We build robots for firms that assemble, pack and feed machines. These customers move parts of up to 20 kg between trays, conveyors and fixtures, all day and often in three shifts. They need a floor-mounted four-axis SCARA arm: two swinging links, with a tool that lifts and turns. The air is dusty and there is splashing. Cables hanging beside an arm catch on fixtures, so all of them must run inside. The load must stay up when the power is cut.

We are a machine builder working in small batches, 400 arms a year. We can hold permanent steel moulds only up to about 500 mm, and two fitters build each arm.

The arm must fit what customers already have:
- risers with four M12 threads on a 200 mm square; the tool may pass below the mounting face
- grippers that clamp on a 25 mm h7 shaft
- a separate drive cabinet with one power cable and one signal cable, 230 V three-phase
- two 6 mm air lines and a signal socket on the outer link

| Target | Value |
|---|---|
| Payload | 20 kg |
| Reach, shoulder axis to tool axis | 850 mm |
| Shoulder / elbow swing | at least ±145° / ±130° |
| Lift stroke | at least 350 mm |
| Tool rotation | at least ±270° |
| Shoulder / elbow speed | at least 300 / 500°/s |
| Lift / tool rotation speed | at least 1,000 mm/s / 600°/s |
| Repeatability in the plane | ±0.03 mm |
| Protection | IP54 |
| Motor power, total | 2.9 kW |
| Height above mounting face | at most 1,200 mm |
| Foot | at most 300 mm square |
| Mass without cabinet | 56.5 kg |

# The design

**What the load does to each axis**

Shoulder and elbow turn about vertical axes, so gravity tilts their bearings but doesn't load their motors. Inertia does. The payload at full reach is 20 × 0.85² = 14.5 kg m². With links and lift I estimate about 32 kg m² at the shoulder. The static tilting moment there is about 0.4 kN m, also an estimate.

The lift is different. It holds payload and moving parts, 25.5 × 9.81 = 250 N, all the time.

Repeatability settles the gearing. At 850 mm, 0.03 mm is 7 arc seconds. A planetary gearbox with 3 arc minutes of backlash would let the tool wander 0.7 mm.

**Joints that cables can pass through**

A motor standing on the joint's own axis is the shortest drive, but it blocks the way for the harness. An outside hose bridge is ruled out. So each joint gets a hollow strain wave reducer with its own crossed roller bearing, and the motor stands beside it on a toothed belt. The shoulder unit has a 46 mm bore and the elbow unit 36 mm. A fixed plastic sleeve, 33 mm outside, keeps the leads off the spinning shaft.

- Shoulder: 1 kW, 30 to 48 teeth, then 50:1, so 80:1. Rated 3.18 × 80 × 0.75 = 191 N m, held to 175; peak 500. That gives about 500/32 = 16 rad/s², or full speed in 0.4 s.
- Elbow: 750 W, 1:1 belt, 50:1. Rated 2.39 × 50 × 0.75 = 90 N m, held to 88; peak 250. The payload is 20 × 0.45² = 4 kg m² of its inertia.

The links are 400 and 450 mm. The longer one is the forearm, which carries three motors, the screw and the tool shaft in a row.

**Lifting and turning one shaft**

A shaft with both screw and spline grooves is compact, but its helical groove would come out into the dust at every stroke and is hard to wipe. I use a 25 mm hollow ball spline for the tool and keep a separate 20 × 20 mm ball screw under the tower.

The price is the 120 mm between screw and tool. At the drive's peak of 1,500 N this makes 180 N m. Two runner blocks 58 mm apart on a size 15 rail take it, at 180/0.058 = 3.1 kN each, so the ball nut doesn't. The rail stands on an aluminium bar, which a foot, a bridge and a 25.4 mm square stay close into a frame.

The lift motor gives 2.39 × 2π/0.02 × 0.85 = 638 N, held to 620, against 250 N to hold. Its 3.2 N m brake holds 3.2 × 2π/0.02 = 1,005 N.

For roll, a 400 W motor drives a size 25 unit through 24 to 36 teeth. The circular spline is the output, so the ratio is 31 × 1.5 = 46.5. The reducer limits the torque to 27 N m rated and 50 peak. A 20 kg disc of 100 mm radius has 0.1 kg m² and needs about 12 N m to reach 684°/s in 0.1 s.

At full stroke the shaft stands 473 mm out of its nut. Alone it gives 3 × 206,000 × 14,000/473³ = 82 N/mm sideways. A 20 mm guide rod, tied to it by a link plate, adds about half as much. At 353°/s the payload pulls outward with 20 × 0.85 × 6.16² = 645 N, which would bend the low shaft by 5 mm or more. Fast swings must be made with the tool raised, so the controller limits this pull by tool height and keeps the bend to about 1 mm. At half stroke shaft and rod are (473/273)³ = 5.2 times as stiff and may take 640 N, which is almost full speed for the shoulder and about 480°/s for the elbow alone. At full stroke they may take 120 N, which leaves the outstretched arm about 150°/s. Starting and braking push sideways too, at the shoulder's 16 rad/s² with 20 × 0.85 × 16 = 270 N. The controller therefore counts this push with the pull, and at full stroke the outstretched arm may start with at most 120/(20 × 0.85) = 7 rad/s².

**Shells and how they are made**

The first arm is over 600 mm long and the forearm 675 mm, beyond our mould limit. At 400 a year I sand cast pedestal, first arm, shoulder lid, forearm frame and forearm cover in A356, hollow, with walls of about 5 mm. Machined faces carry 2.5 mm of stock, and bosses and links run together in blends.

The tower is 395 mm tall and fits a mould, so it is ABS with 3.2 mm walls and tapered sides. Steel sleeves take its screws' force. The cable sleeves are moulded too, and the elbow's stop pads are cast in polyurethane.

Carriage, column pieces, motor plates and nose housing are milled from 6061, and the reducer pulleys are turned from it. Brackets and retainers are laser-cut steel. Stop pin, stop block, collars and nut adapter are C45. Gaskets are cut on steel-rule dies.

Reducers, servos, screw, spline, rail, bearings, belts, seals and connectors are bought.

**Keeping dust out and overruns in**

A V-ring closes the 3 mm gap at each swinging joint, and a lip seal runs on the spline nut's 40 mm sleeve. The spline's tracks rely on end seals in the nut, which are ordered with it. Gaskets close the lids. The pedestal has a drain and the shoulder a port for purge air.

The shoulder stop is a polyurethane sleeve on a steel pin, which meets a block 2.5° past ±165°. The elbow stop is a steel tooth with two pads, met 1.5° past ±150°. Both are for overruns that the drives have mostly braked. A full-speed runaway would damage them, so a cell that relies on limited swing needs its own stops or monitored limits. The shoulder's must be enlarged until it catches the loaded arm at full speed: ½ × 32 × 6.16² = 607 J, and up to 500 × 0.35 = 175 J more from a motor that still pushes over 20°. Whether the 20° of swing beyond the brief are enough for that has to be worked out first: even spread evenly over them, 782 J is 782/(0.35 × 0.114) = 20 kN at the present 12 mm pin, which would bend it. The elbow's track has no room for such a stop, so that one stays as it is: a forearm that breaks through folds against the first arm and swings no further out. Whether both links withstand that blow has to be worked out before release.

**Cables**

Thirteen leads make a 21.5 mm bundle at the shoulder, and eleven cross the elbow. Each joint has a loop clamped at both ends, in which the leads twist: 165° in 0.63 m is 262° a metre, and 150° in 0.45 m is 333°. The leads are rated for 360°. Board and motor connector hang on the back of the entry plate and draw out with it. Wires earth pedestal, first arm and forearm frame; lid and cover are earthed through their screws.

**Building and servicing it**

The arm is built upward: pedestal, shoulder reducer, first arm with its drive, elbow reducer, forearm frame with its drives, then the lift's column. The spline shaft is the lift's datum. Column, ball nut, rod and bridge float until the carriage has been run to each end and they are tightened. Harness and covers come last. That two fitters are enough for all this has yet to be tried on a prototype.

Slotted motor plates tension the belts. Changing belts is the weak side of hollow joints: the harness must be drawn back for the shoulder and elbow belts, and the roll belt needs the column lifted and the lift aligned again.

**Check against the brief**

- Payload 20 kg: the drives are sized for it; for rail, spline nut and the reducers' bearings that isn't shown, and their loads have to be set against the makers' ratings before the test.
- Three shifts: not shown. The life of reducers, screw, guides, belts and twisting leads, and the motors' heat, have to be worked out from the buyer's work cycle, which I have to ask for.
- Reach: met, 400 + 450 = 850 mm.
- Swing: met, ±165° and ±150°, with the tool raised; the larger shoulder stop will take some of the ±165° and must leave ±145°. With the arm folded and the tool low, shaft and guide rod sweep through the space behind the glands, so a barred zone in the controller, set when the supply cables are laid, keeps them off these.
- Stroke: met, 400 mm, ending 137.5 mm below the mounting face.
- Tool rotation: met, ±360°.
- Shoulder and elbow speed: missed with the tool low, where even 300°/s would bend the shaft by about 4 mm. With the tool raised the drives are laid out for 353 and 564°/s; to be tested. The controller limits swing speed and acceleration by tool height, to about 150°/s and 7 rad/s² for the outstretched arm at full stroke; will that do for the buyer, or is a thicker, heavier spline with a 25 mm tool end wanted? That one wouldn't pass the roll unit's 29 mm bore, so it takes a larger and heavier roll unit too.
- Lift and tool rotation speed: designed for 1,120 mm/s and 684°/s; to be tested. The roll motor is bought with a top speed of 6,000 rpm, since 684°/s takes 684/6 × 46.5 = 5,300 rpm; one for 5,000 rpm would end at 645°/s.
- Repeatability: to be tested, above all with the shaft low. The column's first mode, estimated at 60 Hz with the lift at the top, is close to the screw's 56 turns a second. The screw's brake will sit on top of the column and lower that mode, so the column must be stiffened until the mode lies clear above 56 Hz with the brake fitted, and then measured.
- IP54: to be tested. The nose housing meets the forearm without a gasket, so the fitters close that joint with sealing compound that stays soft.
- Cables inside: met as far as the forearm's fittings and socket. From there the gripper's own lines run outside.
- Load held without power: met by the brake while the lift belt is whole, missed if it breaks, since the brake acts through it. The brake must move from the motor to the screw's top end, with a sensor that closes it when the belt fails. Its mounting on the bridge and the way for its lead past the carriage have to be worked out; how far the load drops first has to be tested.
- Risers, grippers, cabinet and air lines: met, with four 14 mm holes on the 200 mm square, a 25 mm h7 tool end, two glands, and two 6 mm fittings and a socket on the forearm.
- Motor power: met, 1,000 + 750 + 750 + 400 = 2,900 W.
- Height: met, 1,044 mm. The screw's brake needs a taller tower; 100 mm more would still suit both the brief and our moulds.
- Foot: met, 258 mm square.
- Mass: missed. I estimate 61 kg, 8% over; the forearm with its three motors and the column makes up about half. Taking 4.5 kg out of castings and column would cost stiffness, so I ask the buyer whether 61 kg, plus what shoulder stop, brake, stiffer column and taller tower add, is acceptable.

I have yet to put the larger shoulder stop and the screw's brake and sensor, with the stiffer column and taller tower that the brake needs, into the model that follows. The arm can't be released before these are in and the limits on swing speed and acceleration are set in the controller.

design.py (build123d, millimetres) builds the pieces and their assembly, and ends with product, the parts list, where each made piece names the folder of its shop programs. Its other words: bodies: what moves as one, the first standing still; joins: how the copies of a body hold; joints: a tree, each at 0 in the pose drawn; stops: copies that meet at the end of a range; couples: gears, screws, belts and cables; cables: drawn only; order: each copy with the way it comes from, and how far; show: about six seconds of the product at work; stands: false if it is held, hung or bolted down; mounted: what a wall, door or bench holds; in_place: wound, tied or threaded where it sits; yearly: how many are made in a year; spec: the ratings, loads, sizes and flows of such a product; aside: pushed off its place meanwhile; drives: what moves each axis; tools: tool points with their payload; unit: two parts of one bought reducer or screw. Part 1 of 4:

FILE: design.py
"""Four-axis SCARA robot: 20 kg at 850 mm reach, IP54, cables inside."""

import math
from functools import cache
from typing import NamedTuple

from build123d import *


# ---------------------------------------------------------------- sizes
# Heights are above the mounting face. An outline lists (x, y, corner radius) for one side of its centre line.
ARM, FOREARM, STROKE, HEADROOM = 400, 450, 400, 4
SWING_1, SWING_2, SWING_4 = 165, 150, 360
OVERRUN = 1.5  # from each end of the stroke to its buffer
TRAVEL = STROKE + 2 * OVERRUN
STOCK = 2.5  # on the faces of castings that are machined
LEAD_IN = 0.5  # at the mouth of every seat
EDGE_BREAK = 0.4
GASKET, SEAM = 1.2, 1.0  # a gasket as cut, and as squeezed
FACE_SEAL = 3  # the gap at a turning seam
SEAL_GROOVE_W, SEAL_GROOVE_DEPTH = 7, 5  # with that gap, the 8 mm fitted width of a V-ring of type L
LIP_PRESS, SEAL_GRIP = 0.3, 0.2  # how far a V-ring's lip is drawn into its face, and a seal is tight on shaft and bore
BEARING_GRIP, JOURNAL_GRIP = 0.035, 0.009  # interference of a pressed outer ring (N7) and inner ring (k5)
PIN_PLAY, SHIM, NIP = 0.03, 0.2, 0.03  # for retaining compound; the middle of a bearing's shim pack, and how far it lifts the rings against their cap
FLOAT = 0.5  # each way, of a piece that finds its own place before it is tightened
DOWEL_D, DOWEL_L, DOWEL_FIT = 6, 12, 0.02  # a dowel is that much tight in one piece and free in the other
THIN_SHEET, SHEET, THICK_SHEET, PLATE = 1.9, 3.04, 4.76, 6.35
BLEND, TIGHT_BLEND, WIDE_BLEND, ELBOW_BLEND = 3, 2, 4, 8  # where pads, bosses and links run into each other
MARK_D, MARK_L = 3.175, 8  # the zero marks on both sides of a joint's seam, which meet at mid-range

# Pedestal
FOOT = [(-129, 97, 3), (-97, 129, 3), (97, 129, 3), (129, 97, 3)]
FOOT_UNDER, FOOT_TOP, FOOT_BOLTS, FOOT_PAD = 5, 22, 200, 64
DRUM_R, CONE_FOOT, CONE_TOP, CONE_LEDGE, NECK_R, PEDESTAL_TOP = 117, 162, 193, 3.5, 100, 210
BLOCK_R, BLOCK_W, BLOCK_FOOT = 127, 30, 191
ENTRY_X, ENTRY_W, ENTRY_H, ENTRY_Z = 104, 100, 128, 91
WINDOW_W, WINDOW_H = 72, 106
GLAND_Z = (91, 52)
AIR_INLETS, AIR_THREAD = [(16, 133), (-16, 133)], 11
BOTTOM_D, BOTTOM_Z, BOTTOM_HOLE_R = 204, 8, 88
DRAIN_Z, DRAIN_ANGLE = 167, -67
PLUG_SEAT_D, PLUG_SEAT = 19.05, 6
BOARD_L, BOARD_W, BOARD_T, BOARD_ROUND, BOARD_INSET, STANDOFF = 110, 80, 1.6, 3, 6, 6
CELL_AT, CELL_PEG_D, CELL_PEG = (-4, -3), 2.64, (23.24, -6)  # the backup cell's holder, and its two pegs about its middle
TRAY_X, TRAY_Y, TRAY_Z, TRAY_FOOT, STUD_Y, STUD_PITCH, STUD_L = 40, -34, 84, 19, -21, 40, 12
BOARD_PLUGS = {"cabinet": (-22, -31), "encoder 1": (-32, 32), "encoder 2": (-10, 32), "encoder 3": (-32, 20), "encoder 4": (-10, 20), "brake": (12, 32), "user": (16, -32)}
POWER_X, POWER_Y, POWER_Z, POWER_SIDE, POWER_HALF, POWER_PITCH = 46, 29, 76, 25, 20, 11.4  # the motors' connector: its parting, its bracket's face, its middle, its sizes
POWER_BRACKET_W, POWER_FOOT, POWER_STUD_Y, POWER_STUD_PITCH = 36, 17.5, 19, 20
EARTH_STUDS, EARTH_STUD_L, EARTH_SPOT_D, EARTH_SPOT = [(27, 117), (27, 102)], 16, 12, 0.3  # on the entry plate's back: the cabinet's earth, and the wire to the pedestal

# First arm; the shoulder outline's x runs along the arm
SHOULDER = [(-128, 0, 400), (-119, 62, 14), (-105, 79, 20), (-36, 105, 170), (20, 103, 12), (44, 93, 12), (72, 80, 90), (103, 30, 95)]
SHOULDER_BARREL = [(216, 5), (325, 0), (402, 3.6)]  # height, inset
SHOULDER_CHIN, SHOULDER_TOP, ARM_WALL = 258, 399, 5
LID_EDGE, LID_WALL, LID_CROWN, LID_CROWN_Y, LID_DOME_R = 5, 4.5, 426, -14, 720
LID_SCREWS = [(s * x, y) for x, y in ((65, -103), (89, 30)) for s in (1, -1)]
BEAM_TOP, BEAM_W = 392, 162
BEAM = [(60, 248, 283), (125, 264, 288), (190, 276, 292), (255, 281, 295), (320, 282, 296), (385, 282, 297)]  # y, underside, lower crease
ELBOW_R, ELBOW_TOP, ELBOW_UNDER = 85, 406, 280
CAP_D, CAP_T, CAP_HOLE_D = 132, 12, 104
LUG_R, LUG_W, STOP_SLEEVE_D, STOP_PIN_OUT, STOP_PIN_R = 124, 19, 19, 15, 114
LUG = [(-LUG_R - 1.5, 0, 6), (-LUG_R - 0.5, LUG_W / 2, 3), (-NECK_R + 6, LUG_W / 2)]
STOP_PIN_D, STOP_PIN_L, PIN_COLLAR_D, PIN_COLLAR_T = 12, 55, 15, 1.5  # the pin bends before the lug gives
SIDE_PAD_X, SIDE_PAD_Z, SIDE_PAD_PITCH, SIDE_PAD_D = 105, 260, 60, 26
TOP_PAD_Y, TOP_PAD_Z, TOP_PAD_D = 200, 405, 28
PURGE_Z = 269

# The elbow's stop: a padded tooth on the reducer's flange stands in a track under the forearm, which a lug closes
TRACK_IN, TRACK_OUT, TRACK_TOP, TRACK_ROOF, TRACK_CORNER, STOP_LUG_ANGLE = 58, 79, 444, 8, 5, 6  # the angle is to each flank of the lug
PAD_OVERRUN, STEP_OVERRUN = 1.5, 5.5  # degrees from the range's end to the pad, and to the steel step under it; the links would meet at 7
PAD_W, PAD_H, PAD_T, PAD_ROUND, ROOT_D, ROOT_SINK = 16, 24, 16, 2, 7, 2.5  # a round root behind the pad keys it into the tooth
STOP_R, STOP_BLOCK_W, STOP_PITCH, TOE_H, HEEL_H, STEP_H, TOE_ANGLE = 59, 12, 30, 6, 11, 18, 25.5  # inner radius, width, degrees between screws, and the base's three levels
HATCH_D, HATCH_SEAT_D, HATCH_GRIP, HATCH_ANGLE = 26, 30, 0.8, -146.25  # the pads are seen and changed through the track's roof, between two hub screws

# Forearm, about the elbow axis; the tool is toward -x
TOOL_X, ROD_X, SCREW_X = -FOREARM, -367, -330
FORE = [(-529, 27, 58), (-494, 65, 14), (-470, 77, 25), (-200, 87, 3000), (35, 91, 220), (120, 67, 45), (146, 30, 70)]
FRAME_UNDER, FRAME_FLOOR, FRAME_TOP, FRAME_RIM, FLUTE_TOP, FLUTE_W = 421, 427, 521, 6.2, 488, 15
FRAME_BARREL = [(FRAME_UNDER, 7), (471, 2.6), (FRAME_TOP + STOCK, 0)]
RIM_SCREWS = [(-479, 64.5, -27), (-339, 74.5, -2), (-195, 79, -1), (-51, 82, -1), (94, 66.5, 16)]  # x, y, lean of the wall
KEEL_DEPTH, KEEL_X, KEEL_SCREW_X = 10, -296, -284
ROLL_SEAT, LIFT_DECK = 434, 444
NOSE_PAD_X, NOSE_PAD = -525, 38
COVER_UNDER, COVER_WALL, BEAD, BEAD_H = FRAME_TOP + SEAM, 4.5, 1.5, 4
COVER_BARREL = [(COVER_UNDER - STOCK, 0), (580, 2.6), (640, 8)]
COVER_RIDGE = [(-540, 573), (-468, 582), (-379, 598), (-277, 614), (-176, 625), (-75, 630), (40, 627), (160, 616)]
COVER_CAMBER_R, HUMP_CAMBER_R = 280, 330
RIM_BOSS_D, RIM_BOSS_TOP = 13, COVER_UNDER + 18  # the bosses end over their threads and run out into the wall
HUMP = [(-103, 0, 110), (-96, 40, 50), (-69, 68, 12), (-52, 77, 20), (35, 81, 210), (112, 60, 38), (136, 27, 62)]
HUMP_RIDGE = [(-115, 638), (30, 649), (150, 639)]
USER_X, USER_L, USER_W, USER_Z = -194, 73, 102, 629
USER_AIR = [(-16, 0), (16, 0)]
USER_SOCKET, USER_BUTTON = (0, 27), (0, -27)

# Tower
TOWER = [(-507.5, 20, 42), (-482, 48, 12), (-467, 56, 16), (-342, 56, 16), (-327, 51, 16), (-285.5, 24, 40)]
COAMING, COAMING_TOP, BAND_TOP, BAND, TOWER_TOP, TOWER_TAPER, TOWER_ROUND, TOWER_WALL = 11, 648, 688, 8.7, 1044, 7, 45, 3.2
TOWER_FOOT = COAMING_TOP + SEAM
STEP_RISE, TOWER_FLUTE_TOP = 4, BAND_TOP + 72  # the step over the band, and where the screws' flutes have run out
TOWER_FILLET = TOWER_WALL / 2  # in inside corners, and one wall more outside them
TOWER_SCREWS = [*((x, side * 60, side * 90) for x in (-433, -347) for side in (1, -1)), (-511.5, 0, 180)]  # x, y, the way outward
TOWER_SCREWS += [(-281.5, 0, 0)]
TOWER_LEDGE, TOWER_BOSS_D, LIMITER_D, FOAM = 3, 8, 6, 1.5  # each screw is tightened on a steel sleeve, and the foot squeezes only foam

# Nose housing: top, bottom, front radius, rear end, rear corner radius
NOSE_TIERS = [(FRAME_UNDER, 402, 58, -300, 32), (402, 385, 47.5, -324, 30), (385, 375, 41, -330, 28)]
NOSE_SCREWS = [(TOOL_X, 53), (TOOL_X, -53), (-311, 22), (-311, -22)]

# Lift and tool shaft
SHAFT_D, SHAFT_BORE, TOOL_Z, SHAFT_TOP = 25, 18, 260, 1002
SPLINE_NUT_D, SPLINE_NUT_Z, SPLINE_NUT_L, SPLINE_FLANGE_D, SPLINE_FLANGE_T, SPLINE_PCD = 40, 336, 71, 62, 9, 51
ROD_D, ROD_Z = 20, 292
LINK_Z, LINK_T, LINK_EYE_D, LINK_W, LINK_END, LINK_LIP = 300, 20, 74, 46, 109, 3
COLLAR_D, COLLAR_T, COLLAR_NOSE, BUFFER_T, SLIT = 40, 10, 2, 5, 1.6
CARRIAGE_Z, CARRIAGE_T, CARRIAGE_R, CARRIAGE_Y, ROD_ROOF = 946, 46, 34, 27, 10
HORN_FRONT, HORN_REAR, HORN_UNDER, HORN_OVER = 26, 72, 17, 30  # the carriage's seat for two runner blocks stands out below and above it
CARRIAGE_TOP = CARRIAGE_Z + CARRIAGE_T
SCREW_D, SCREW_LEAD, SCREW_FOOT, SCREW_JOURNAL, SCREW_TIP = 20, 20, 412, 15, 10
BALL_NUT_D, BALL_NUT_L, BALL_FLANGE_T, BALL_PCD = 39, 55, 10, 50
BUSH_D, BUSH_L, BUSH_Z = 32, 42, 384  # LM20UU
TOOL_BEARING, THRUST_BEARING, TIP_BEARING = (25, 47, 12), (15, 32, 9), (10, 26, 8)  # 7005 and 6005, 7002, 6000
NOSE_SEAL, ROD_WIPER, LOCK_NUT_T = (40, 52, 7), (20, 28, 5), 9
CIRCLIP_T, CIRCLIP_GROOVE_D, CIRCLIP_GROOVE_W = 1.2, 23.9, 1.3  # DIN 471, 25 mm

# Column: a bar with the carriage's rail and a stay, on a foot that spans both belts
BUMPER_D, BUMPER_H, BUMPER_STUD, BUMPER_AT = 40, 25, 12, (-404, -21)  # the lift's lower stop
COLUMN_Z, COLUMN_TOP, COLUMN_FOOT_T, BRIDGE_T = CARRIAGE_Z - HORN_UNDER + HEADROOM - TRAVEL - BUMPER_H, 1014, 14, 18
COLUMN_SEAT, COLUMN_L = COLUMN_Z - COLUMN_FOOT_T, COLUMN_TOP - COLUMN_Z
PIER_X, PIER_Y, PIER_W, PIER_PITCH = -384, 53, 16, 36  # the frame's two piers under the foot
BAR_W, BAR_T, BAR_X, BAR_Y, BAR_PITCH = 69.85, 15.875, -387, 28, 27  # BAR_Y is the inner face
BAR_TOP, BAR_CORNER, BRIDGE_FRONT, BRIDGE_PITCH = 1038, 10, -376.5, 12  # the bar's front half carries the rail on past the bridge
STAY_SIDE, STAY_X, STAY_Y, STAY_PITCH = 25.4, -366, -31, 13
RAIL_X, RAIL_SEAT, RAIL_W, RAIL_H, RAIL_L, RAIL_PITCH, RAIL_NECK = -399, 1.5, 15, 13, 530, 60, 7.1  # profile rail, size 15
RUNNER_W, RUNNER_H, RUNNER_L, RUNNER_GAP, RUNNER_HOLES, RUNNER_PITCH = 34, 24, 56.8, 3, (26, 26), 58  # its two runner blocks
RAIL_Y = BAR_Y + RAIL_SEAT
RUNNER_Y = RAIL_Y - RUNNER_H

# Harness
SLEEVE_D, SLEEVE_BORE, SLEEVE_L, SLEEVE_TAPER, SLEEVE_FLANGE_D, SLEEVE_FLANGE_T, SLEEVE_FLAT = 33, 30, 139, 1.25, 58, 3, 21
SLEEVE_SCREWS = [(-8, 22.5), (-8, -22.5)]
SLEEVE_ROOT_R = 0.8  # sunk into the flange, so that the sleeve still seats in its bracket's close hole
BRACKET_SCREWS = [(-33, 68), (-33, -68)]
BRACKET_LEG, BRACKET_GRIP, LEG_W, BEND_R = 49, 71, 50, 3  # BRACKET_GRIP is the height of the clamp's middle
GUIDE_W, GUIDE_GRIP, GUIDE_SCREWS = 40, 46, [(0, 14), (0, -14)]
FINGER_W, FINGER_NECK, WRAP_D, WRAP_L, TIE_W, TIE_T, TIE_PITCH, TIE_BITE = 22, 16, 28, 30, 4.8, 1.3, 16, 0.3  # a harness clamp
SHOULDER_BUNDLE, ELBOW_BUNDLE = 21.5, 20  # across the 13 and the 11 leads, packed tight
UNDER_LEDGE, ARM_LUG_Y, ARM_LUG_Z, ARM_LUG_TOP = 146, ARM - 38, 283, ELBOW_UNDER + 13  # where the two guides are screwed
PEDESTAL_GUIDE, ARM_GUIDE = Location((-46, 49, UNDER_LEDGE), (180, 0, 90)), Location((0, ARM_LUG_Y, ARM_LUG_TOP), (0, 0, -90))
PEDESTAL_EARTHS, ARM_EARTHS, FRAME_EARTH = [(50, 40, UNDER_LEDGE), (0, 64, UNDER_LEDGE)], [(78, -14, 279), (78, 8, 279)], (0, 68, 499)


class Reducer(NamedTuple):
    """A hollow strain wave unit with its crossed roller bearing; z = 0 is the face of its hub."""
    size: int
    ratio: int
    flange_d: float
    flange_t: float
    flange_pcd: float
    hub_d: float
    hub_h: float
    hub_pcd: float
    hub_screws: int
    screw: int
    spigot_d: float
    back_d: float
    bore: float
    shaft_d: float
    shaft_end: float


class Servo(NamedTuple):
    """A flanged servo motor; z = 0 is its mounting face."""
    side: float
    length: float
    pilot_d: float
    pcd: float
    screw: int
    shaft_d: float
    shaft_l: float
    key: float
    power_socket: float
    encoder_socket: float
    brake: float = 0


class Belt(NamedTuple):
    """An HTD 5M stage: teeth on the motor and on the driven pulley, belt length, height of the lower edge."""
    small: int
    large: int
    length: int
    z: float


SHOULDER_GEAR = Reducer(40, 50, 170, 36, 158, 140, 20, 122, 16, 6, 96, 100, 46, 66, 22)
ELBOW_GEAR = Reducer(32, 50, 142, 30, 132, 115, 20, 100, 16, 5, 80, 90, 36, 54, 20)
ROLL_GEAR = Reducer(25, 30, 110, 26, 102, 90, 14, 77, 8, 4, 62, 76, 29, 46, -52)
SHOULDER_HUB, ELBOW_HUB, ROLL_HUB = 220, 417, ROLL_SEAT - ROLL_GEAR.hub_h
SHOULDER_SEAT = SHOULDER_HUB - SHOULDER_GEAR.hub_h - SHOULDER_GEAR.flange_t
ELBOW_SEAT = ELBOW_HUB - ELBOW_GEAR.hub_h - ELBOW_GEAR.flange_t
SHOULDER_FLOOR, ELBOW_FLOOR, LEDGE_T, SPIGOT_H, BACK_H = 232, TRACK_TOP + TRACK_ROOF, 14, 3, 8
ELBOW_NECK = 25  # of the elbow's pulley, which lifts its belt over the stop's track
SHOULDER_SERVO = Servo(80, 88, 70, 90, 5, 19, 35, 6, 8, -11)  # 1 kW
ELBOW_SERVO = Servo(80, 75, 70, 90, 5, 19, 35, 6, 8, -11)  # 750 W
LIFT_SERVO = ELBOW_SERVO._replace(brake=34)
ROLL_SERVO = Servo(60, 65, 50, 70, 4, 14, 30, 5, 14, 0)  # 400 W
SERVO_FLANGE_T, ENCODER_H, SOCKET_OUT, MOTOR_PLATE_T = 8, 20, 14, 8
SHOULDER_BELT = Belt(30, 48, 330, SHOULDER_HUB + SHOULDER_GEAR.shaft_end)
ELBOW_BELT = Belt(40, 40, 340, ELBOW_HUB + ELBOW_GEAR.shaft_end + ELBOW_NECK)
LIFT_BELT = Belt(30, 30, 550, LIFT_DECK + 6)
ROLL_BELT = Belt(24, 36, 540, ROLL_HUB - ROLL_GEAR.shaft_end)
BELT_PITCH, BELT_W, BELT_BACK, CORD_LINE, TEETH_W = 5, 15, 1.7, 0.57, 15.5
GROOVE_DEPTH, GROOVE_R, GROOVE_FLARE, TIP_R = 2.16, 1.65, 6, 0.48  # the HTD 5M groove
RIM_T, RIM_H, HUB_L = 2, 2, 9  # a pulley's flange and hub
# Slots of the motor plates: along the belt, away from the driven pulley, and across it
SHOULDER_SLOTS = [(u, v) for u in (-16, 14) for v in (62, -62)]
FOREARM_SLOTS = [(-24, 52), (-24, -52), (50, 0)]
ROLL_SLOTS = [(-16, 42), (-16, -42), (40, 0)]
SLOT_PLAY = 4

UP, DOWN = (0, 0, 1), (0, 0, -1)
ON_FLOOR = (Align.CENTER, Align.CENTER, Align.MIN)
PITCH = {3: 0.5, 4: 0.7, 5: 0.8, 6: 1, 8: 1.25, 11: 0.75, 12: 1, 25: 1.5}  # fine threads above M8
CLEARANCE = {3: 3.4, 4: 4.5, 5: 5.5, 6: 6.6, 8: 9, 12: 14}
HEAD_D, BUTTON_D = {3: 5.5, 4: 7, 5: 8.5, 6: 10, 8: 13}, {3: 5.7, 4: 7.6, 5: 9.5, 8: 14}


# ---------------------------------------------------------------- sketches and holes
def ring(pcd, count, start=0, x=0, y=0):
    """Points on a bolt circle."""
    turns = (math.radians(start + 360 * k / count) for k in range(count))
    return [(x + pcd / 2 * math.cos(a), y + pcd / 2 * math.sin(a)) for a in turns]


def corners(length, width, x=0, y=0):
    return [(x + i * length / 2, y + j * width / 2) for i in (1, -1) for j in (1, -1)]


def level(points, z):
    return [(x, y, z) for x, y, *_ in points]


def both_sides(half):
    return [*half, *((x, -y, *rest) for x, y, *rest in reversed(half) if y)]


def rounded(rows, inset=0):
    """A face on XY through the corners (x, y) or (x, y, radius); a convex one may be inset."""
    points, bends = [Vector(*row[:2]) for row in rows], []
    for k, row in enumerate(rows):
        a, b = (points[k] - points[k - 1]).normalized(), (points[(k + 1) % len(rows)] - points[k]).normalized()
        half, inward = math.radians(a.get_angle(b)) / 2, (b - a).normalized()
        r = max(row[2] - inset, 1.5 * bool(inset)) if len(row) > 2 else 0
        c = points[k] + inward * (inset / math.cos(half))
        bends.append((c - a * r * math.tan(half), c + inward * r * (1 / math.cos(half) - 1), c + b * r * math.tan(half)))
    edges = []
    for k, (start, middle, end) in enumerate(bends):
        if (start - bends[k - 1][2]).length > 1e-6:
            edges.append(Edge.make_line(bends[k - 1][2], start))
        if (end - start).length > 1e-6:
            edges.append(Edge.make_three_point_arc(start, middle, end))
    face = Face(Wire(edges))
    return face if face.normal_at().Z > 0 else -face


def plan(half, z=0, inset=0, turn=0, size=1):
    """A symmetric outline, lying at height z."""
    return rounded([tuple(v * size for v in row) for row in both_sides(half)], inset).moved(Location((0, 0, z), (0, 0, turn)))


def plans(half, levels, wall=0, turn=0):
    return [plan(half, z, inset + wall, turn) for z, inset in levels]


def section(rows, x=0, y=0):
    """A face in the upright plane through (x, y); its corners are (radius, z) or (radius, z, fillet)."""
    return rounded(rows).moved(Location((x, y, 0), (90, 0, 0)))


def oblong(length, width, radius, x=0, y=0, z=0):
    spots = [(x + i * length / 2, y + j * width / 2, radius) for i, j in ((1, 1), (-1, 1), (-1, -1), (1, -1))]
    return rounded(spots).moved(Location((0, 0, z)))


def notch(x, y, z, width, heading, length=14):
    """A U-shaped slot round a screw, open toward heading."""
    r = width / 2
    return rounded([(length, r), (-r, r, r), (-r, -r, r), (length, -r)]).moved(Location((x, y, z), (0, 0, heading)))


def disc(d, x=0, y=0):
    return Face(Wire.make_circle(d / 2)).moved(Location((x, y, 0)))


def cone(x, y, z0, z1, r0, r1, mode=Mode.ADD):
    with Locations((x, y, z0)):
        if r0 == r1:
            Cylinder(r0, z1 - z0, align=ON_FLOOR, mode=mode)
        else:
            Cone(r0, r1, z1 - z0, align=ON_FLOOR, mode=mode)


class Holes(NamedTuple):
    """Equal holes. kind: drill, tap, ream, jig ream (right down to the drill's cone), spot (flat drill), pocket (milled), seat (bored, with a lead-in) or sink."""
    kind: str
    d: float
    at: list
    way: tuple
    depth: float
    through: bool = False

    @property
    def drill_d(self):
        return round(self.d - PITCH[self.d] + 0.01, 1) if self.kind == "tap" else round(self.d - 0.2, 1) if "ream" in self.kind else self.d

    @property
    def drill_depth(self):
        return self.depth + (0 if self.through else 2 * PITCH[self.d] if self.kind == "tap" else 1 if self.kind == "ream" else 0)


def hole_section(h):
    r, small, deep = h.d / 2, h.drill_d / 2, h.drill_depth
    if h.kind == "sink":
        return [(0, -1), (r + 1, -1), (0, r)]
    mouth = [(0, -0.01), (r + LEAD_IN + 0.01, -0.01), (r, LEAD_IN)] if h.kind == "seat" else [(0, -0.01), (r, -0.01)]
    if h.through or h.kind in ("spot", "pocket", "seat"):
        return [*mouth, (r, h.depth + 0.01 * h.through), (0, h.depth + 0.01 * h.through)]
    step = [(small, h.depth), (small, deep)] if deep > h.depth else []
    return [*mouth, (r, h.depth), *step, (0, deep + small * math.tan(math.radians(20)))]


def drill(*groups):
    """Takes the holes out of the part that is being built."""
    for h in groups:
        cutter = Solid.revolve(section(hole_section(h)), 360, Axis.Z)
        add([cutter.moved(Plane(point, z_dir=h.way).location) for point in h.at], mode=Mode.SUBTRACT)


def dowel_holes(points, z, way, through=0):
    """Blind and tight, for half of each dowel; or, through a plate that thick, free."""
    return Holes("ream", DOWEL_D + (DOWEL_FIT if through else -DOWEL_FIT), level(points, z), way, through or DOWEL_L / 2, bool(through))


def zero_mark(x, y, z, way):
    return Holes("pocket", MARK_D, [(x, y, z)], way, MARK_L)


def pulley_r(teeth):
    return teeth * BELT_PITCH / math.pi / 2 - CORD_LINE


def centres(belt):
    """The distance between a belt's pulleys."""
    free = belt.length - BELT_PITCH * (belt.small + belt.large) / 2
    step = BELT_PITCH * (belt.large - belt.small) / math.pi
    return round((free + math.sqrt(free**2 - 2 * step**2)) / 4, 1)


# ---------------------------------------------------------------- where the drives sit, each on its own link
ELBOW = Location((0, ARM, 0))
SHOULDER_MOTOR = Location((0, -centres(SHOULDER_BELT), SHOULDER_BELT.z + SHOULDER_SERVO.shaft_l), (0, 0, -90))
ELBOW_MOTOR = Location((centres(ELBOW_BELT), 0, ELBOW_BELT.z + ELBOW_SERVO.shaft_l))
LIFT_MOTOR = Location((SCREW_X + centres(LIFT_BELT), 0, LIFT_BELT.z + LIFT_SERVO.shaft_l))
ROLL_MOTOR = Location((TOOL_X + centres(ROLL_BELT), 0, ROLL_BELT.z + ROLL_SERVO.shaft_l))
SHOULDER_BRACKET = Location((0, 0, SHOULDER_MOTOR.position.Z - MOTOR_PLATE_T), (0, 0, -90))
ELBOW_BRACKET = Location((0, 0, ELBOW_MOTOR.position.Z - MOTOR_PLATE_T))


def spots(place, points, z=0):
    """Points of a piece's own plan, where that piece is placed."""
    return [tuple(round(v, 3) for v in (place * Pos(x, y, z)).position) for x, y in points]


def raised(points, dz):
    return [(x, y, z + dz) for x, y, z in points]


SHOULDER_POSTS = spots(SHOULDER_MOTOR, SHOULDER_SLOTS, -MOTOR_PLATE_T) + spots(SHOULDER_BRACKET, BRACKET_SCREWS) + ARM_EARTHS
FRAME_POSTS = [*spots(ELBOW_MOTOR, FOREARM_SLOTS, -MOTOR_PLATE_T), *spots(LIFT_MOTOR, FOREARM_SLOTS, -MOTOR_PLATE_T),
               *spots(ROLL_MOTOR, ROLL_SLOTS, -MOTOR_PLATE_T), *spots(ELBOW_BRACKET, BRACKET_SCREWS), FRAME_EARTH]

# ---------------------------------------------------------------- pedestal
BOTTOM_SCREWS = ring(190, 6, 30)
ENTRY_SCREWS = [(y, ENTRY_Z + z) for y in (44, -44) for z in (-58, 0, 58)]
DOWEL_PADS = [(0, 118), (0, -118)]
SEAL_SEAT_D = 180  # for a V-ring V-180L
GUIDE_BOSSES = spots(PEDESTAL_GUIDE, GUIDE_SCREWS)
DRAIN_WAY = tuple(-Vector(1, 0, 0).rotate(Axis.Z, DRAIN_ANGLE))
DRAIN_AT = tuple(Vector(DRUM_R - 2, 0, DRAIN_Z).rotate(Axis.Z, DRAIN_ANGLE))
PEDESTAL_BELOW = [
    Holes("pocket", BOTTOM_D + 2, [(0, 0, FOOT_UNDER)], UP, BOTTOM_Z - FOOT_UNDER),
    Holes("tap", 4, level(BOTTOM_SCREWS, BOTTOM_Z), UP, 9),
    Holes("drill", CLEARANCE[12], level(corners(FOOT_BOLTS, FOOT_BOLTS), 0), UP, FOOT_TOP, True),
    Holes("ream", 8, level(DOWEL_PADS, 0), UP, 10),
    Holes("spot", 16, raised(PEDESTAL_EARTHS + GUIDE_BOSSES, -STOCK), UP, STOCK),
    Holes("tap", 5, PEDESTAL_EARTHS, UP, 9),
    Holes("tap", 4, GUIDE_BOSSES, UP, 9),
]
PEDESTAL_ABOVE = [
    Holes("pocket", SHOULDER_GEAR.flange_d + 2, [(0, 0, PEDESTAL_TOP + 2)], DOWN, PEDESTAL_TOP + 2 - SHOULDER_SEAT),
    Holes("seat", SHOULDER_GEAR.back_d, [(0, 0, SHOULDER_SEAT)], DOWN, LEDGE_T + 1, True),
    Holes("tap", SHOULDER_GEAR.screw, level(ring(SHOULDER_GEAR.flange_pcd, 12), SHOULDER_SEAT), DOWN, LEDGE_T + 1, True),
    Holes("spot", 28, level(corners(FOOT_BOLTS, FOOT_BOLTS), FOOT_TOP), DOWN, 1.5),
    zero_mark(0, -NECK_R, PEDESTAL_TOP, DOWN),
]
PEDESTAL_ENTRY = [Holes("tap", 4, [(ENTRY_X, y, z) for y, z in ENTRY_SCREWS], (-1, 0, 0), 10)]


def plug_holes(at, way):
    """A port for an M8 plug on a bonded seal: one drains what passes the shoulder's seal, the other takes purge air."""
    return [Holes("pocket", PLUG_SEAT_D, [at], way, PLUG_SEAT), Holes("tap", 8, [tuple(Vector(at) + Vector(way) * PLUG_SEAT)], way, 13)]


def seal_step(seat_d, z):
    """What is cut from a neck round the spigot of its face seal: a step with a groove."""
    r, floor = seat_d / 2, z - SEAL_GROOVE_DEPTH
    return [(r, floor), (r + SEAL_GROOVE_W, floor), (r + SEAL_GROOVE_W, z), (r + 45, z), (r + 45, z + 5), (r, z + 5)]


def plug_boss(at, way):
    return Solid.make_cone(15, 9, PLUG_SEAT + 9, Plane(at, z_dir=way))


@cache
def pedestal_body():
    with BuildPart() as body:
        loft(plans(FOOT, [(FOOT_UNDER, 0), (FOOT_TOP, 0.5)]))
        for x, y in corners(2, 2):
            pads = [rounded([(x * u, y * v, 3) for u, v in ((FOOT_PAD, 128.8), (96.9, 128.8), (128.8, 96.9), (128.8, FOOT_PAD), (96, FOOT_PAD), (FOOT_PAD, 96))], inset)
                    .moved(Location((0, 0, z))) for z, inset in ((-STOCK, 0.4), (FOOT_UNDER, 0))]
            loft(pads)
        for x, y in DOWEL_PADS:
            cone(x, y, -STOCK, FOOT_UNDER, 8, 9)
        revolve(section([(0, FOOT_UNDER + 1), (DRUM_R + 7, FOOT_UNDER + 1), (DRUM_R + 7, FOOT_TOP), (DRUM_R, FOOT_TOP, 6), (DRUM_R - 2.5, CONE_FOOT, 4),
                         (NECK_R + CONE_LEDGE, CONE_TOP), (NECK_R + 0.4, CONE_TOP), (NECK_R, PEDESTAL_TOP + 2 + STOCK), (0, PEDESTAL_TOP + 2 + STOCK)]))
        block = [(-NECK_R + 8, PEDESTAL_TOP + STOCK), (-BLOCK_R + 0.4, PEDESTAL_TOP + STOCK), (-BLOCK_R, BLOCK_FOOT, 5), (-NECK_R - 4, CONE_FOOT + 2), (-NECK_R + 8, CONE_FOOT + 2)]
        with BuildPart(mode=Mode.PRIVATE) as stop:
            extrude(section(block), BLOCK_W, both=True)
            loft([oblong(300, BLOCK_W + 2, 1, z=CONE_FOOT), oblong(300, BLOCK_W, 1, z=PEDESTAL_TOP + 5)], mode=Mode.INTERSECT)
        add(stop.part)
        fillet(body.edges(Select.NEW).filter_by_position(Axis.Z, CONE_FOOT, CONE_TOP - 1), WIDE_BLEND)
    return body.part


@cache
def pedestal_room(beyond=1):
    """The hollow of the pedestal, which runs out at both ends."""
    top, seat = PEDESTAL_TOP + 2 + STOCK + beyond, SHOULDER_SEAT + STOCK
    bore, recess = SHOULDER_GEAR.back_d / 2 - STOCK, SHOULDER_GEAR.flange_d / 2 + 1 - STOCK
    with BuildPart() as room:
        revolve(section([(0, FOOT_UNDER - beyond), (BOTTOM_HOLE_R, FOOT_UNDER - beyond), (BOTTOM_HOLE_R, FOOT_TOP, 3), (DRUM_R - 5.5, FOOT_TOP, 8),
                         (DRUM_R - 7.7, SHOULDER_SEAT - LEDGE_T, 8), (bore, SHOULDER_SEAT - LEDGE_T, 3), (bore, seat, 2), (107, seat, 3),
                         (94, CONE_TOP, 6), (recess, PEDESTAL_TOP - 8, 4), (recess, top), (0, top)]))
        with BuildPart(mode=Mode.PRIVATE) as frame:
            with BuildSketch(Plane.YZ.offset(ENTRY_X - 14)):
                with Locations((0, ENTRY_Z)):
                    Rectangle(ENTRY_W + 10, ENTRY_H + 16)
                    RectangleRounded(WINDOW_W, WINDOW_H, 10, mode=Mode.SUBTRACT)
            extrude(amount=30)
        add(frame.part, mode=Mode.SUBTRACT)
        with BuildSketch(Plane.YZ.offset(ENTRY_X + 1.5)):
            with Locations((0, ENTRY_Z)):
                RectangleRounded(WINDOW_W, WINDOW_H, 10)
        extrude(amount=-8)
        add(plug_boss(DRAIN_AT, DRAIN_WAY), mode=Mode.SUBTRACT)
        for x, y, z in PEDESTAL_EARTHS + GUIDE_BOSSES:
            cone(x, y, z - STOCK, SHOULDER_SEAT - LEDGE_T, 7, 7.5, Mode.SUBTRACT)
    return room.part


def make_pedestal():
    with BuildPart() as pedestal:
        add(pedestal_body())
        add(pedestal_room(), mode=Mode.SUBTRACT)
        split(bisect_by=Plane.XY, keep=Keep.TOP)
        split(bisect_by=Plane.XY.offset(PEDESTAL_TOP + 2), keep=Keep.BOTTOM)
        revolve(section(seal_step(SEAL_SEAT_D, PEDESTAL_TOP)), mode=Mode.SUBTRACT)
        with BuildSketch(Plane.YZ.offset(ENTRY_X)):
            with Locations((0, ENTRY_Z)):
                Rectangle(160, ENTRY_H + 2)
        extrude(amount=24, mode=Mode.SUBTRACT)
        drill(*PEDESTAL_BELOW, *PEDESTAL_ABOVE, *PEDESTAL_ENTRY, *plug_holes(DRAIN_AT, DRAIN_WAY))
    return pedestal.part


# ---------------------------------------------------------------- first arm
SHOULDER_UNDER = PEDESTAL_TOP + FACE_SEAL
SHOULDER_HUB_SCREWS = ring(SHOULDER_GEAR.hub_pcd, SHOULDER_GEAR.hub_screws)
ELBOW_FLANGE_SCREWS = ring(ELBOW_GEAR.flange_pcd, 12, 90 + STOP_PITCH, y=ARM)
CAP_SCREWS = ring(118, 4, 45)
PURGE_AT = (0, -127, PURGE_Z)
ARM_BELOW = [
    Holes("pocket", SHOULDER_GEAR.hub_d + 36, [(0, 0, SHOULDER_UNDER)], UP, SHOULDER_HUB - SHOULDER_UNDER),
    Holes("seat", SHOULDER_GEAR.spigot_d, [(0, 0, SHOULDER_HUB)], UP, SHOULDER_FLOOR + STOCK - SHOULDER_HUB, True),
    Holes("drill", CLEARANCE[SHOULDER_GEAR.screw], level(SHOULDER_HUB_SCREWS, SHOULDER_HUB), UP, SHOULDER_FLOOR + STOCK - SHOULDER_HUB, True),
    Holes("ream", STOP_PIN_D + PIN_PLAY, [(0, -STOP_PIN_R, SHOULDER_UNDER)], UP, STOP_PIN_L - STOP_PIN_OUT),
    zero_mark(-NECK_R + 0.5, 0, SHOULDER_UNDER, UP),
    Holes("tap", 4, level([(x, y + ARM) for x, y in CAP_SCREWS], ELBOW_UNDER), UP, 9),
    Holes("tap", 4, level(spots(ARM_GUIDE, GUIDE_SCREWS), ARM_LUG_Z), UP, ARM_LUG_TOP - ARM_LUG_Z, True),
]
ARM_ABOVE = [
    Holes("pocket", SHOULDER_GEAR.hub_pcd + 14, [(0, 0, SHOULDER_FLOOR + STOCK)], DOWN, STOCK),
    Holes("spot", 16, raised(SHOULDER_POSTS, STOCK), DOWN, STOCK),
    Holes("tap", 5, SHOULDER_POSTS, DOWN, 11),
    Holes("tap", 4, level(LID_SCREWS, SHOULDER_TOP), DOWN, 8.5),
    Holes("tap", 8, [(0, TOP_PAD_Y, TOP_PAD_Z)], DOWN, 12),
    Holes("pocket", ELBOW_GEAR.flange_d + 2, [(0, ARM, ELBOW_TOP + 2)], DOWN, ELBOW_TOP + 2 - ELBOW_SEAT),
    Holes("seat", ELBOW_GEAR.back_d, [(0, ARM, ELBOW_SEAT)], DOWN, LEDGE_T + 1, True),
    Holes("tap", ELBOW_GEAR.screw, level(ELBOW_FLANGE_SCREWS, ELBOW_SEAT), DOWN, LEDGE_T + 1, True),
    zero_mark(-ELBOW_R, ARM, ELBOW_TOP, DOWN),
]
ARM_SIDES = [Holes("tap", 8, [(s * SIDE_PAD_X, y, SIDE_PAD_Z) for y in (SIDE_PAD_PITCH / 2, -SIDE_PAD_PITCH / 2)], (-s, 0, 0), 12) for s in (1, -1)]
ELBOW_SEAL_D = 150  # for a V-ring V-150L


def beam_sections(wall=0):
    """The first arm's chamfered sections, from the shoulder to the elbow."""
    w, out = BEAM_W / 2, []
    for y, under, crease in BEAM:
        half = [(under - 1, 0, 400), (under + 0.5, w - 34, 24), (crease, w - 4, 12), (336, w + 2, 130), (BEAM_TOP - 22, w - 5, 12), (BEAM_TOP - 1, w - 38, 30), (BEAM_TOP + 0.5, 0, 400)]
        out.append(plan(half, inset=wall).moved(Plane((0, y, 0), x_dir=(0, 0, 1), z_dir=(0, 1, 0)).location))
    return out


def chin(lift=0):
    """The slope that leads from the squared rear of the shoulder down to its round neck."""
    return [plan(SHOULDER, SHOULDER_CHIN + dz + lift, turn=90, size=0.98 + dz / 160) for dz in (-44, 190)]


def side_pad(side, x, d):
    """A section through an accessory pad on the shoulder."""
    return oblong(SIDE_PAD_PITCH + d, d, d / 2).moved(Plane((side * x, 0, SIDE_PAD_Z), x_dir=(0, 1, 0), z_dir=(1, 0, 0)).location)


@cache
def arm_body():
    with BuildPart() as body:
        loft(plans(SHOULDER, SHOULDER_BARREL, turn=90))
        loft(chin(), mode=Mode.INTERSECT)
        cone(0, 0, SHOULDER_UNDER - STOCK, SHOULDER_CHIN + 6, NECK_R - 1, NECK_R - 1)
        loft(beam_sections())
        revolve(section([(0, ELBOW_UNDER - STOCK), (CAP_D / 2 - 1, ELBOW_UNDER - STOCK), (ELBOW_R, 290, 6), (ELBOW_R + 3, 340, 600), (ELBOW_R - 0.3, ELBOW_TOP + 2 + STOCK),
                         (0, ELBOW_TOP + 2 + STOCK)], y=ARM), Axis((0, ARM, 0), UP))
        fillet(body.edges(Select.NEW), ELBOW_BLEND)
        extrude(plan(LUG, SHOULDER_UNDER - STOCK, turn=90), SHOULDER_CHIN - SHOULDER_UNDER + STOCK, UP)
        cone(0, TOP_PAD_Y, BEAM_TOP - 4, TOP_PAD_Z + STOCK, TOP_PAD_D / 2 + 1, TOP_PAD_D / 2)
        fillet(body.edges(Select.NEW), BLEND)
        for side in (1, -1):
            loft([side_pad(side, 88, SIDE_PAD_D + 2), side_pad(side, SIDE_PAD_X + STOCK, SIDE_PAD_D)])
            fillet(body.edges(Select.NEW), BLEND)
            with BuildPart(mode=Mode.SUBTRACT):  # a cast chamfer, whose foot is left as the edge break when the pad is milled
                extrude(side_pad(side, SIDE_PAD_X - 1, 2 * SIDE_PAD_D), 2 * STOCK, (side, 0, 0))
                loft([side_pad(side, SIDE_PAD_X + out, SIDE_PAD_D - 2 * (out + EDGE_BREAK)) for out in (-2, 2 * STOCK)], ruled=True, mode=Mode.SUBTRACT)
    return body.part


@cache
def arm_room(beyond=1):
    """The hollow of shoulder, beam and elbow, which runs out above and below both joints."""
    rim, floor = SHOULDER_BARREL[-1][1] + 9, SHOULDER_FLOOR + STOCK
    top, seat, ledge = ELBOW_TOP + 2 + STOCK + beyond, ELBOW_SEAT + STOCK, ELBOW_SEAT - LEDGE_T
    bore, recess = ELBOW_GEAR.back_d / 2 - STOCK, ELBOW_GEAR.flange_d / 2 + 1 - STOCK
    with BuildPart() as beam:
        loft(beam_sections(ARM_WALL))
        cone(0, ARM, ledge, top, ELBOW_R - 1, ELBOW_R - 1, Mode.SUBTRACT)
        cone(0, ARM, ELBOW_UNDER, ARM_LUG_TOP, ELBOW_R - 10, ELBOW_R - 16, Mode.SUBTRACT)
        cone(0, TOP_PAD_Y, TOP_PAD_Z - 22, TOP_PAD_Z, 9, 14, Mode.SUBTRACT)
    with BuildPart() as shelves:
        for side in (1, -1):
            extrude(oblong(60, 150, 8, side * 84, -24, SIDE_PAD_Z - 9), 15)
        cone(0, 0, floor, SHOULDER_TOP, SHOULDER_GEAR.hub_pcd / 2 + 9, SHOULDER_GEAR.hub_pcd / 2 + 9, Mode.SUBTRACT)
        for x, y, z in SHOULDER_POSTS:
            cone(x, y, SIDE_PAD_Z - 6, z + STOCK, 7, 7)
    with BuildPart() as room:
        loft(plans(SHOULDER, [(floor + 2, 4 + ARM_WALL), (280, 1 + ARM_WALL), (330, ARM_WALL), (SHOULDER_TOP - 17, 2 + ARM_WALL), (SHOULDER_TOP - 9, rim), (SHOULDER_TOP + 3 + beyond, rim)], turn=90), ruled=True)
        loft(chin(8), mode=Mode.INTERSECT)
        spigot, under = SHOULDER_GEAR.spigot_d / 2 - STOCK, SHOULDER_UNDER - STOCK - beyond
        revolve(section([(0, under), (85, under), (85, SHOULDER_HUB - STOCK, 2), (spigot, SHOULDER_HUB - STOCK, 2), (spigot, floor, 2), (NECK_R - 7.5, floor, 5), (NECK_R - 7.5, SHOULDER_CHIN + 12), (0, SHOULDER_CHIN + 12)]))
        add(beam.part)
        revolve(section([(0, ELBOW_UNDER - STOCK - beyond), (CAP_HOLE_D / 2, ELBOW_UNDER - STOCK - beyond), (CAP_HOLE_D / 2, ELBOW_UNDER + 14, 3), (ELBOW_R - 5.5, ELBOW_UNDER + 14, 6),
                         (ELBOW_R - 3.5, ledge, 6), (bore, ledge, 3), (bore, seat, 2), (ELBOW_R - 6, seat, 4), (ELBOW_R - 7, ELBOW_TOP - 14, 6), (recess, ELBOW_TOP - 7, 4), (recess, top), (0, top)], y=ARM), Axis((0, ARM, 0), UP))
        add(shelves.part, mode=Mode.SUBTRACT)
        extrude(oblong(GUIDE_W + 2, 30, 6, 0, ARM_LUG_Y - 8, ARM_LUG_Z), ARM_LUG_TOP - ARM_LUG_Z, mode=Mode.SUBTRACT)
        add(plug_boss(PURGE_AT, (0, 1, 0)), mode=Mode.SUBTRACT)
        extrude(oblong(LUG_W + 1, 2 * STOP_PIN_D, 6, 0, -STOP_PIN_R, SHOULDER_FLOOR), SHOULDER_CHIN + 4 - SHOULDER_FLOOR, mode=Mode.SUBTRACT)  # carries the stop's lug on inside
        for x, y in LID_SCREWS:
            revolve(section([(0, SHOULDER_TOP - 30), (7.5, SHOULDER_TOP - 16), (7.5, SHOULDER_TOP + STOCK), (0, SHOULDER_TOP + STOCK)], x, y), Axis((x, y, 0), UP), mode=Mode.SUBTRACT)
    return room.part


def make_first_arm():
    with BuildPart() as arm:
        add(arm_body())
        add(arm_room(), mode=Mode.SUBTRACT)
        split(bisect_by=Plane.XY.offset(SHOULDER_UNDER), keep=Keep.TOP)
        for y, z, r in ((0, SHOULDER_TOP, 140), (TOP_PAD_Y, TOP_PAD_Z, 20), (ARM, ELBOW_TOP + 2, 95)):
            cone(0, y, z, z + 10, r, r, Mode.SUBTRACT)
        cone(0, ARM, ELBOW_UNDER - 5, ELBOW_UNDER, ELBOW_R - 10, ELBOW_R - 10, Mode.SUBTRACT)
        revolve(section(seal_step(ELBOW_SEAL_D, ELBOW_TOP), y=ARM), Axis((0, ARM, 0), UP), mode=Mode.SUBTRACT)
        split(bisect_by=Plane.YZ.offset(SIDE_PAD_X), keep=Keep.BOTTOM)
        split(bisect_by=Plane.YZ.offset(-SIDE_PAD_X), keep=Keep.TOP)
        drill(*ARM_BELOW, *ARM_ABOVE, *ARM_SIDES, *plug_holes(PURGE_AT, (0, 1, 0)))
    return arm.part


LID_UNDER, LID_SEAT, LID_SPOT = SHOULDER_TOP + SEAM, SHOULDER_TOP + 5, 1.5
LID_SEATS = [Holes("spot", 9, level(LID_SCREWS, LID_SEAT + LID_SPOT), DOWN, LID_SPOT)]  # left bare for the toothed washers
LID_HOLES = [Holes("drill", CLEARANCE[4], level(LID_SCREWS, LID_UNDER), UP, LID_SEAT - LID_UNDER, True)]


def dome(wall):
    with BuildPart() as solid:
        loft(plans(SHOULDER, [(LID_UNDER - STOCK, LID_EDGE), (LID_CROWN + 2, LID_EDGE + 2)], wall, 90))
        with Locations((0, LID_CROWN_Y, LID_CROWN - LID_DOME_R)):
            Sphere(LID_DOME_R - wall, rotation=(0, 90, 0), mode=Mode.INTERSECT)
        fillet(solid.faces().filter_by(GeomType.SPHERE).edges(), 2)
    return solid.part


@cache
def lid_body():
    with BuildPart() as body:
        add(dome(0))
        for x, y in LID_SCREWS:
            heading = math.copysign(90, x) * (0.45 if y < 0 else 1.1) - 90
            loft([notch(x, y, LID_SEAT + LID_SPOT, 13, heading), notch(x, y, LID_CROWN, 15, heading)], mode=Mode.SUBTRACT)
    return body.part


@cache
def lid_room():
    with BuildPart() as room:
        add(dome(LID_WALL))
        for x, y in LID_SCREWS:
            cone(x, y, LID_UNDER - STOCK, LID_CROWN, 10.5, 12, Mode.SUBTRACT)
    return room.part


def make_shoulder_lid():
    with BuildPart() as lid:
        add(lid_body())
        add(lid_room(), mode=Mode.SUBTRACT)
        split(bisect_by=Plane.XY.offset(LID_UNDER), keep=Keep.TOP)
        drill(*LID_HOLES, *LID_SEATS)
    return lid.part


# ---------------------------------------------------------------- forearm
NECK_UNDER = ELBOW_TOP + FACE_SEAL

RIM = [(x, s * y, s * (90 - lean)) for x, y, lean in RIM_SCREWS for s in (1, -1)]  # x, y, the way outward
ELBOW_HUB_SCREWS = ring(ELBOW_GEAR.hub_pcd, ELBOW_GEAR.hub_screws)
ROLL_FLANGE_SCREWS = ring(ROLL_GEAR.flange_pcd, 12, 15, TOOL_X)
PAD_R = (TRACK_IN + TRACK_OUT) / 2
HATCH_AT = ring(2 * PAD_R, 1, HATCH_ANGLE)
PIER_SCREWS = corners(PIER_PITCH, 2 * PIER_Y, PIER_X)
KEEL_SCREW_SEAT = FRAME_UNDER + 0.5
RETAINER_SIDE, RETAINER_SCREWS = 44, ring(44, 4, 45)
THRUST_TOP = LIFT_DECK + NIP  # the retainer bears on the outer rings, clear of the deck
THRUST_Z = THRUST_TOP - 2 * THRUST_BEARING[2]
FRAME_BELOW = [
    Holes("pocket", 2 * TRACK_IN, [(0, 0, NECK_UNDER)], UP, ELBOW_HUB - NECK_UNDER),
    Holes("seat", ELBOW_GEAR.spigot_d, [(0, 0, ELBOW_HUB)], UP, ELBOW_FLOOR + STOCK - ELBOW_HUB, True),
    Holes("drill", CLEARANCE[ELBOW_GEAR.screw], level(ELBOW_HUB_SCREWS, ELBOW_HUB), UP, ELBOW_FLOOR + STOCK - ELBOW_HUB, True),
    zero_mark(0, -ELBOW_R + 0.3, NECK_UNDER, UP),
    Holes("pocket", ROLL_GEAR.hub_d + 2, [(TOOL_X, 0, FRAME_UNDER)], UP, ROLL_SEAT + 3 + STOCK - FRAME_UNDER, True),
    Holes("tap", ROLL_GEAR.screw, level(ROLL_FLANGE_SCREWS, FRAME_UNDER), UP, ROLL_SEAT + 3 + STOCK - FRAME_UNDER, True),
    Holes("seat", BUSH_D, [(ROD_X, 0, FRAME_UNDER)], UP, BUSH_Z + BUSH_L - FRAME_UNDER),
    Holes("drill", ROD_D + 3, [(ROD_X, 0, BUSH_Z + BUSH_L)], UP, LIFT_DECK + STOCK - BUSH_Z - BUSH_L, True),
    Holes("pocket", 27, [(SCREW_X, 0, FRAME_UNDER)], UP, LIFT_DECK + STOCK - FRAME_UNDER, True),
    Holes("spot", 10, [(KEEL_SCREW_X, 0, KEEL_SCREW_SEAT - 1)], UP, 1),
    Holes("tap", 4, [(KEEL_SCREW_X, 0, KEEL_SCREW_SEAT)], UP, FRAME_FLOOR - KEEL_SCREW_SEAT, True),  # drains the forearm
    Holes("tap", 4, level(NOSE_SCREWS, FRAME_UNDER), UP, 9),
    Holes("spot", 10.5, level(RIM, FLUTE_TOP - 1), UP, 1),  # left bare for the toothed washers
]
FRAME_ABOVE = [
    Holes("pocket", ELBOW_GEAR.hub_pcd + 12, [(0, 0, ELBOW_FLOOR + STOCK)], DOWN, STOCK),
    Holes("pocket", HATCH_SEAT_D, level(HATCH_AT, ELBOW_FLOOR + STOCK), DOWN, STOCK),
    Holes("pocket", HATCH_D, level(HATCH_AT, ELBOW_FLOOR), DOWN, TRACK_ROOF + 1),
    Holes("pocket", ROLL_GEAR.flange_d, [(TOOL_X, 0, ROLL_SEAT + 3)], DOWN, 3),
    Holes("seat", THRUST_BEARING[1], [(SCREW_X, 0, LIFT_DECK)], DOWN, LIFT_DECK - THRUST_Z + SHIM),
    Holes("tap", 4, spots(Pos(SCREW_X, 0), RETAINER_SCREWS, LIFT_DECK), DOWN, 9),
    Holes("spot", 16, raised(FRAME_POSTS, STOCK), DOWN, STOCK),
    Holes("tap", 5, FRAME_POSTS, DOWN, 11),
    Holes("drill", CLEARANCE[5], level(RIM, FRAME_TOP), DOWN, FRAME_TOP - FLUTE_TOP, True),
    Holes("tap", 6, level(PIER_SCREWS, COLUMN_SEAT), DOWN, 13),
]
FRAME_NOSE = [Holes("tap", 4, [(NOSE_PAD_X - 1, y, z) for y, z in corners(24, 24, 0, FRAME_UNDER + NOSE_PAD / 2)], (1, 0, 0), 7)]
DECK = (-344, 84, 62)  # middle, length and width of the pad round rod and screw
ROLL_PAD_R = 57
DRUM_WEB = (-2, 96)  # middle and length of the web from the drum over the stop's track to both walls


def nose_tier(tier, z, inset=0):
    _, _, r, rear, corner = tier
    return plan([(TOOL_X - r, r, r), (rear, r, corner)], z, inset)


def nose_pad():
    """The foot and the top of the accessory pad on the forearm's nose."""
    return [oblong(10, NOSE_PAD - 2 * draft, 2, NOSE_PAD_X + 4.6 + draft, 0, z) for draft, z in ((0.8, FRAME_UNDER), (0, FRAME_UNDER + NOSE_PAD))]


def keel(lift):
    """The wedge under the forearm that leads into the elbow's neck."""
    return [plan([(KEEL_X + 2 * lift, 24, 22), (-40, 66, 30)], FRAME_UNDER + 1 + lift, lift), plan([(-110, 14, 12), (-40, 24, 12)], FRAME_UNDER - KEEL_DEPTH + lift)]


def beside_lug(stock):
    """The circle of the stop's track, less the solid lug that meets the stop block."""
    apex = -stock / math.sin(math.radians(STOP_LUG_ANGLE))
    return disc(2 * (TRACK_OUT - stock)) - rounded([(apex, 0), *both_sides(ring(4 * ELBOW_R, 1, STOP_LUG_ANGLE, apex))])


def elbow_recess(z, stock=0):
    """The round recess over the elbow's reducer."""
    with BuildSketch() as recess:
        add(beside_lug(stock))
        Circle(TRACK_IN - stock)
        fillet(recess.vertices().group_by(Axis.X)[-1], TRACK_CORNER)
    return recess.face().moved(Location((0, 0, z)))


def stop_track(z, stock=0):
    """Above that recess, round the hub: the way that the stop block's tooth takes."""
    with BuildSketch() as track:
        add(beside_lug(stock))
        Circle(TRACK_IN + stock, mode=Mode.SUBTRACT)
        fillet(track.vertices(), TRACK_CORNER)
    return track.face().moved(Location((0, 0, z)))


def pier(side, z, grow=0):
    return oblong(PIER_PITCH + PIER_W + grow, PIER_W + grow, (PIER_W + grow) / 2, PIER_X, side * PIER_Y, z)


@cache
def frame_room():
    """The hollow of the forearm's frame, less its bosses and ribs; it runs out at both reducers."""
    top = FRAME_TOP + STOCK
    with BuildPart() as room:
        loft(plans(FORE, [(FRAME_FLOOR, FRAME_RIM + 5.4), (top + 1, FRAME_RIM)]))
        fillet(room.faces().sort_by(Axis.Z)[0].edges(), 2)
        loft(keel(6))
        cone(0, 0, NECK_UNDER, ELBOW_FLOOR + STOCK, ELBOW_R + 2, ELBOW_R, Mode.SUBTRACT)
        extrude(oblong(DRUM_WEB[1], 3 * ELBOW_R, 0, DRUM_WEB[0], 0, FRAME_FLOOR - 1), ELBOW_FLOOR + STOCK - FRAME_FLOOR + 1, mode=Mode.SUBTRACT)
        for x, y, _ in RIM:
            cone(x, y, FRAME_FLOOR - 1, top + 1, 13, 10.5, Mode.SUBTRACT)
        for x, y, z in FRAME_POSTS:
            cone(x, y, FRAME_UNDER - 5, z + STOCK, 9.5, 7, Mode.SUBTRACT)
            if y:
                loft([oblong(w, 45, 1, x, y + math.copysign(22, y), h) for w, h in ((8, FRAME_FLOOR - 1), (5, z - 3))], mode=Mode.SUBTRACT)
        for side in (1, -1):
            loft([pier(side, FRAME_FLOOR - 1, 3), pier(side, COLUMN_SEAT + STOCK)], mode=Mode.SUBTRACT)
        for x, y in PIER_SCREWS:
            loft([oblong(w, 30, 1, x, y + math.copysign(15, y), h) for w, h in ((8, FRAME_FLOOR - 1), (5, COLUMN_SEAT - 3))], mode=Mode.SUBTRACT)
        x, _, z = FRAME_POSTS[2]
        loft([oblong(30, w, 1, x + 15, 0, h) for w, h in ((8, FRAME_FLOOR - 1), (5, z - 3))], mode=Mode.SUBTRACT)
        cone(TOOL_X, 0, FRAME_FLOOR - 1, ROLL_SEAT + 3 + STOCK, ROLL_PAD_R + 4, ROLL_PAD_R - 0.5, Mode.SUBTRACT)
        loft([oblong(DECK[1] + grow, DECK[2] + grow, 12, DECK[0], 0, z) for grow, z in ((2, FRAME_FLOOR - 1), (0, LIFT_DECK + STOCK))], mode=Mode.SUBTRACT)
        loft([oblong(length, NOSE_PAD + length - 24, 4, NOSE_PAD_X, 0, z) for length, z in ((26, FRAME_FLOOR - 1), (23, FRAME_UNDER + NOSE_PAD))], mode=Mode.SUBTRACT)
        for x, r, z in ((0, ELBOW_GEAR.spigot_d / 2, ELBOW_FLOOR + STOCK + 1), (TOOL_X, ROLL_GEAR.hub_d / 2, LIFT_DECK)):
            cone(x, 0, NECK_UNDER - 6, z, r - 4, r - STOCK)
    return room.part


@cache
def frame_body():
    with BuildPart() as body:
        loft(plans(FORE, FRAME_BARREL))
        loft(keel(0))
        cone(0, 0, NECK_UNDER - STOCK, FRAME_UNDER + 24, ELBOW_R - 1, ELBOW_R - 0.2)
        fillet([edge for edge in body.edges(Select.NEW) if edge.center().Z < FRAME_UNDER + 0.01 and edge.center().X < -30], WIDE_BLEND)
        loft([nose_tier(NOSE_TIERS[0], z, inset) for z, inset in ((FRAME_UNDER - STOCK, 0), (FRAME_UNDER, -0.3))])
        loft(nose_pad())
        for x, y, heading in RIM:
            loft([notch(x, y, FRAME_UNDER - 1, FLUTE_W, heading), notch(x, y, FLUTE_TOP - 1, 11, heading)], mode=Mode.SUBTRACT)
        loft([elbow_recess(NECK_UNDER - STOCK, STOCK), elbow_recess(ELBOW_HUB - STOCK, STOCK + 0.3)], mode=Mode.SUBTRACT)
        loft([stop_track(ELBOW_HUB - STOCK, STOCK + 0.4), stop_track(TRACK_TOP - STOCK, STOCK + 1.2)], mode=Mode.SUBTRACT)
    return body.part


def make_forearm_frame():
    with BuildPart() as frame:
        add(frame_body())
        add(frame_room(), mode=Mode.SUBTRACT)
        split(bisect_by=Plane.XY.offset(FRAME_TOP), keep=Keep.BOTTOM)
        split(bisect_by=Plane.XY.offset(NECK_UNDER), keep=Keep.TOP)
        extrude(nose_tier(NOSE_TIERS[0], FRAME_UNDER, -2), -5, mode=Mode.SUBTRACT)
        extrude(oblong(DECK[1] + 1, DECK[2] + 1, 12, DECK[0], 0, LIFT_DECK), 5, mode=Mode.SUBTRACT)
        cone(TOOL_X, 0, ROLL_SEAT + 3, ROLL_SEAT + 8, ROLL_PAD_R + 0.5, ROLL_PAD_R + 0.5, Mode.SUBTRACT)
        extrude(elbow_recess(NECK_UNDER), ELBOW_HUB - NECK_UNDER, UP, mode=Mode.SUBTRACT)
        extrude(stop_track(ELBOW_HUB), TRACK_TOP - ELBOW_HUB, UP, mode=Mode.SUBTRACT)
        for side in (1, -1):
            extrude(pier(side, COLUMN_SEAT, 2), 5, mode=Mode.SUBTRACT)
        drill(*FRAME_BELOW, *FRAME_ABOVE, *FRAME_NOSE)
    return frame.part


USER_SCREWS = corners(USER_L - 12, USER_W - 12)
COVER_BELOW = [Holes("tap", 5, level(RIM, COVER_UNDER), UP, 13)]
COVER_ABOVE = [Holes("tap", 4, level(TOWER_SCREWS, COAMING_TOP), DOWN, 10), Holes("tap", 3, level([(USER_X + x, y) for x, y in USER_SCREWS], USER_Z), DOWN, 7.5)]
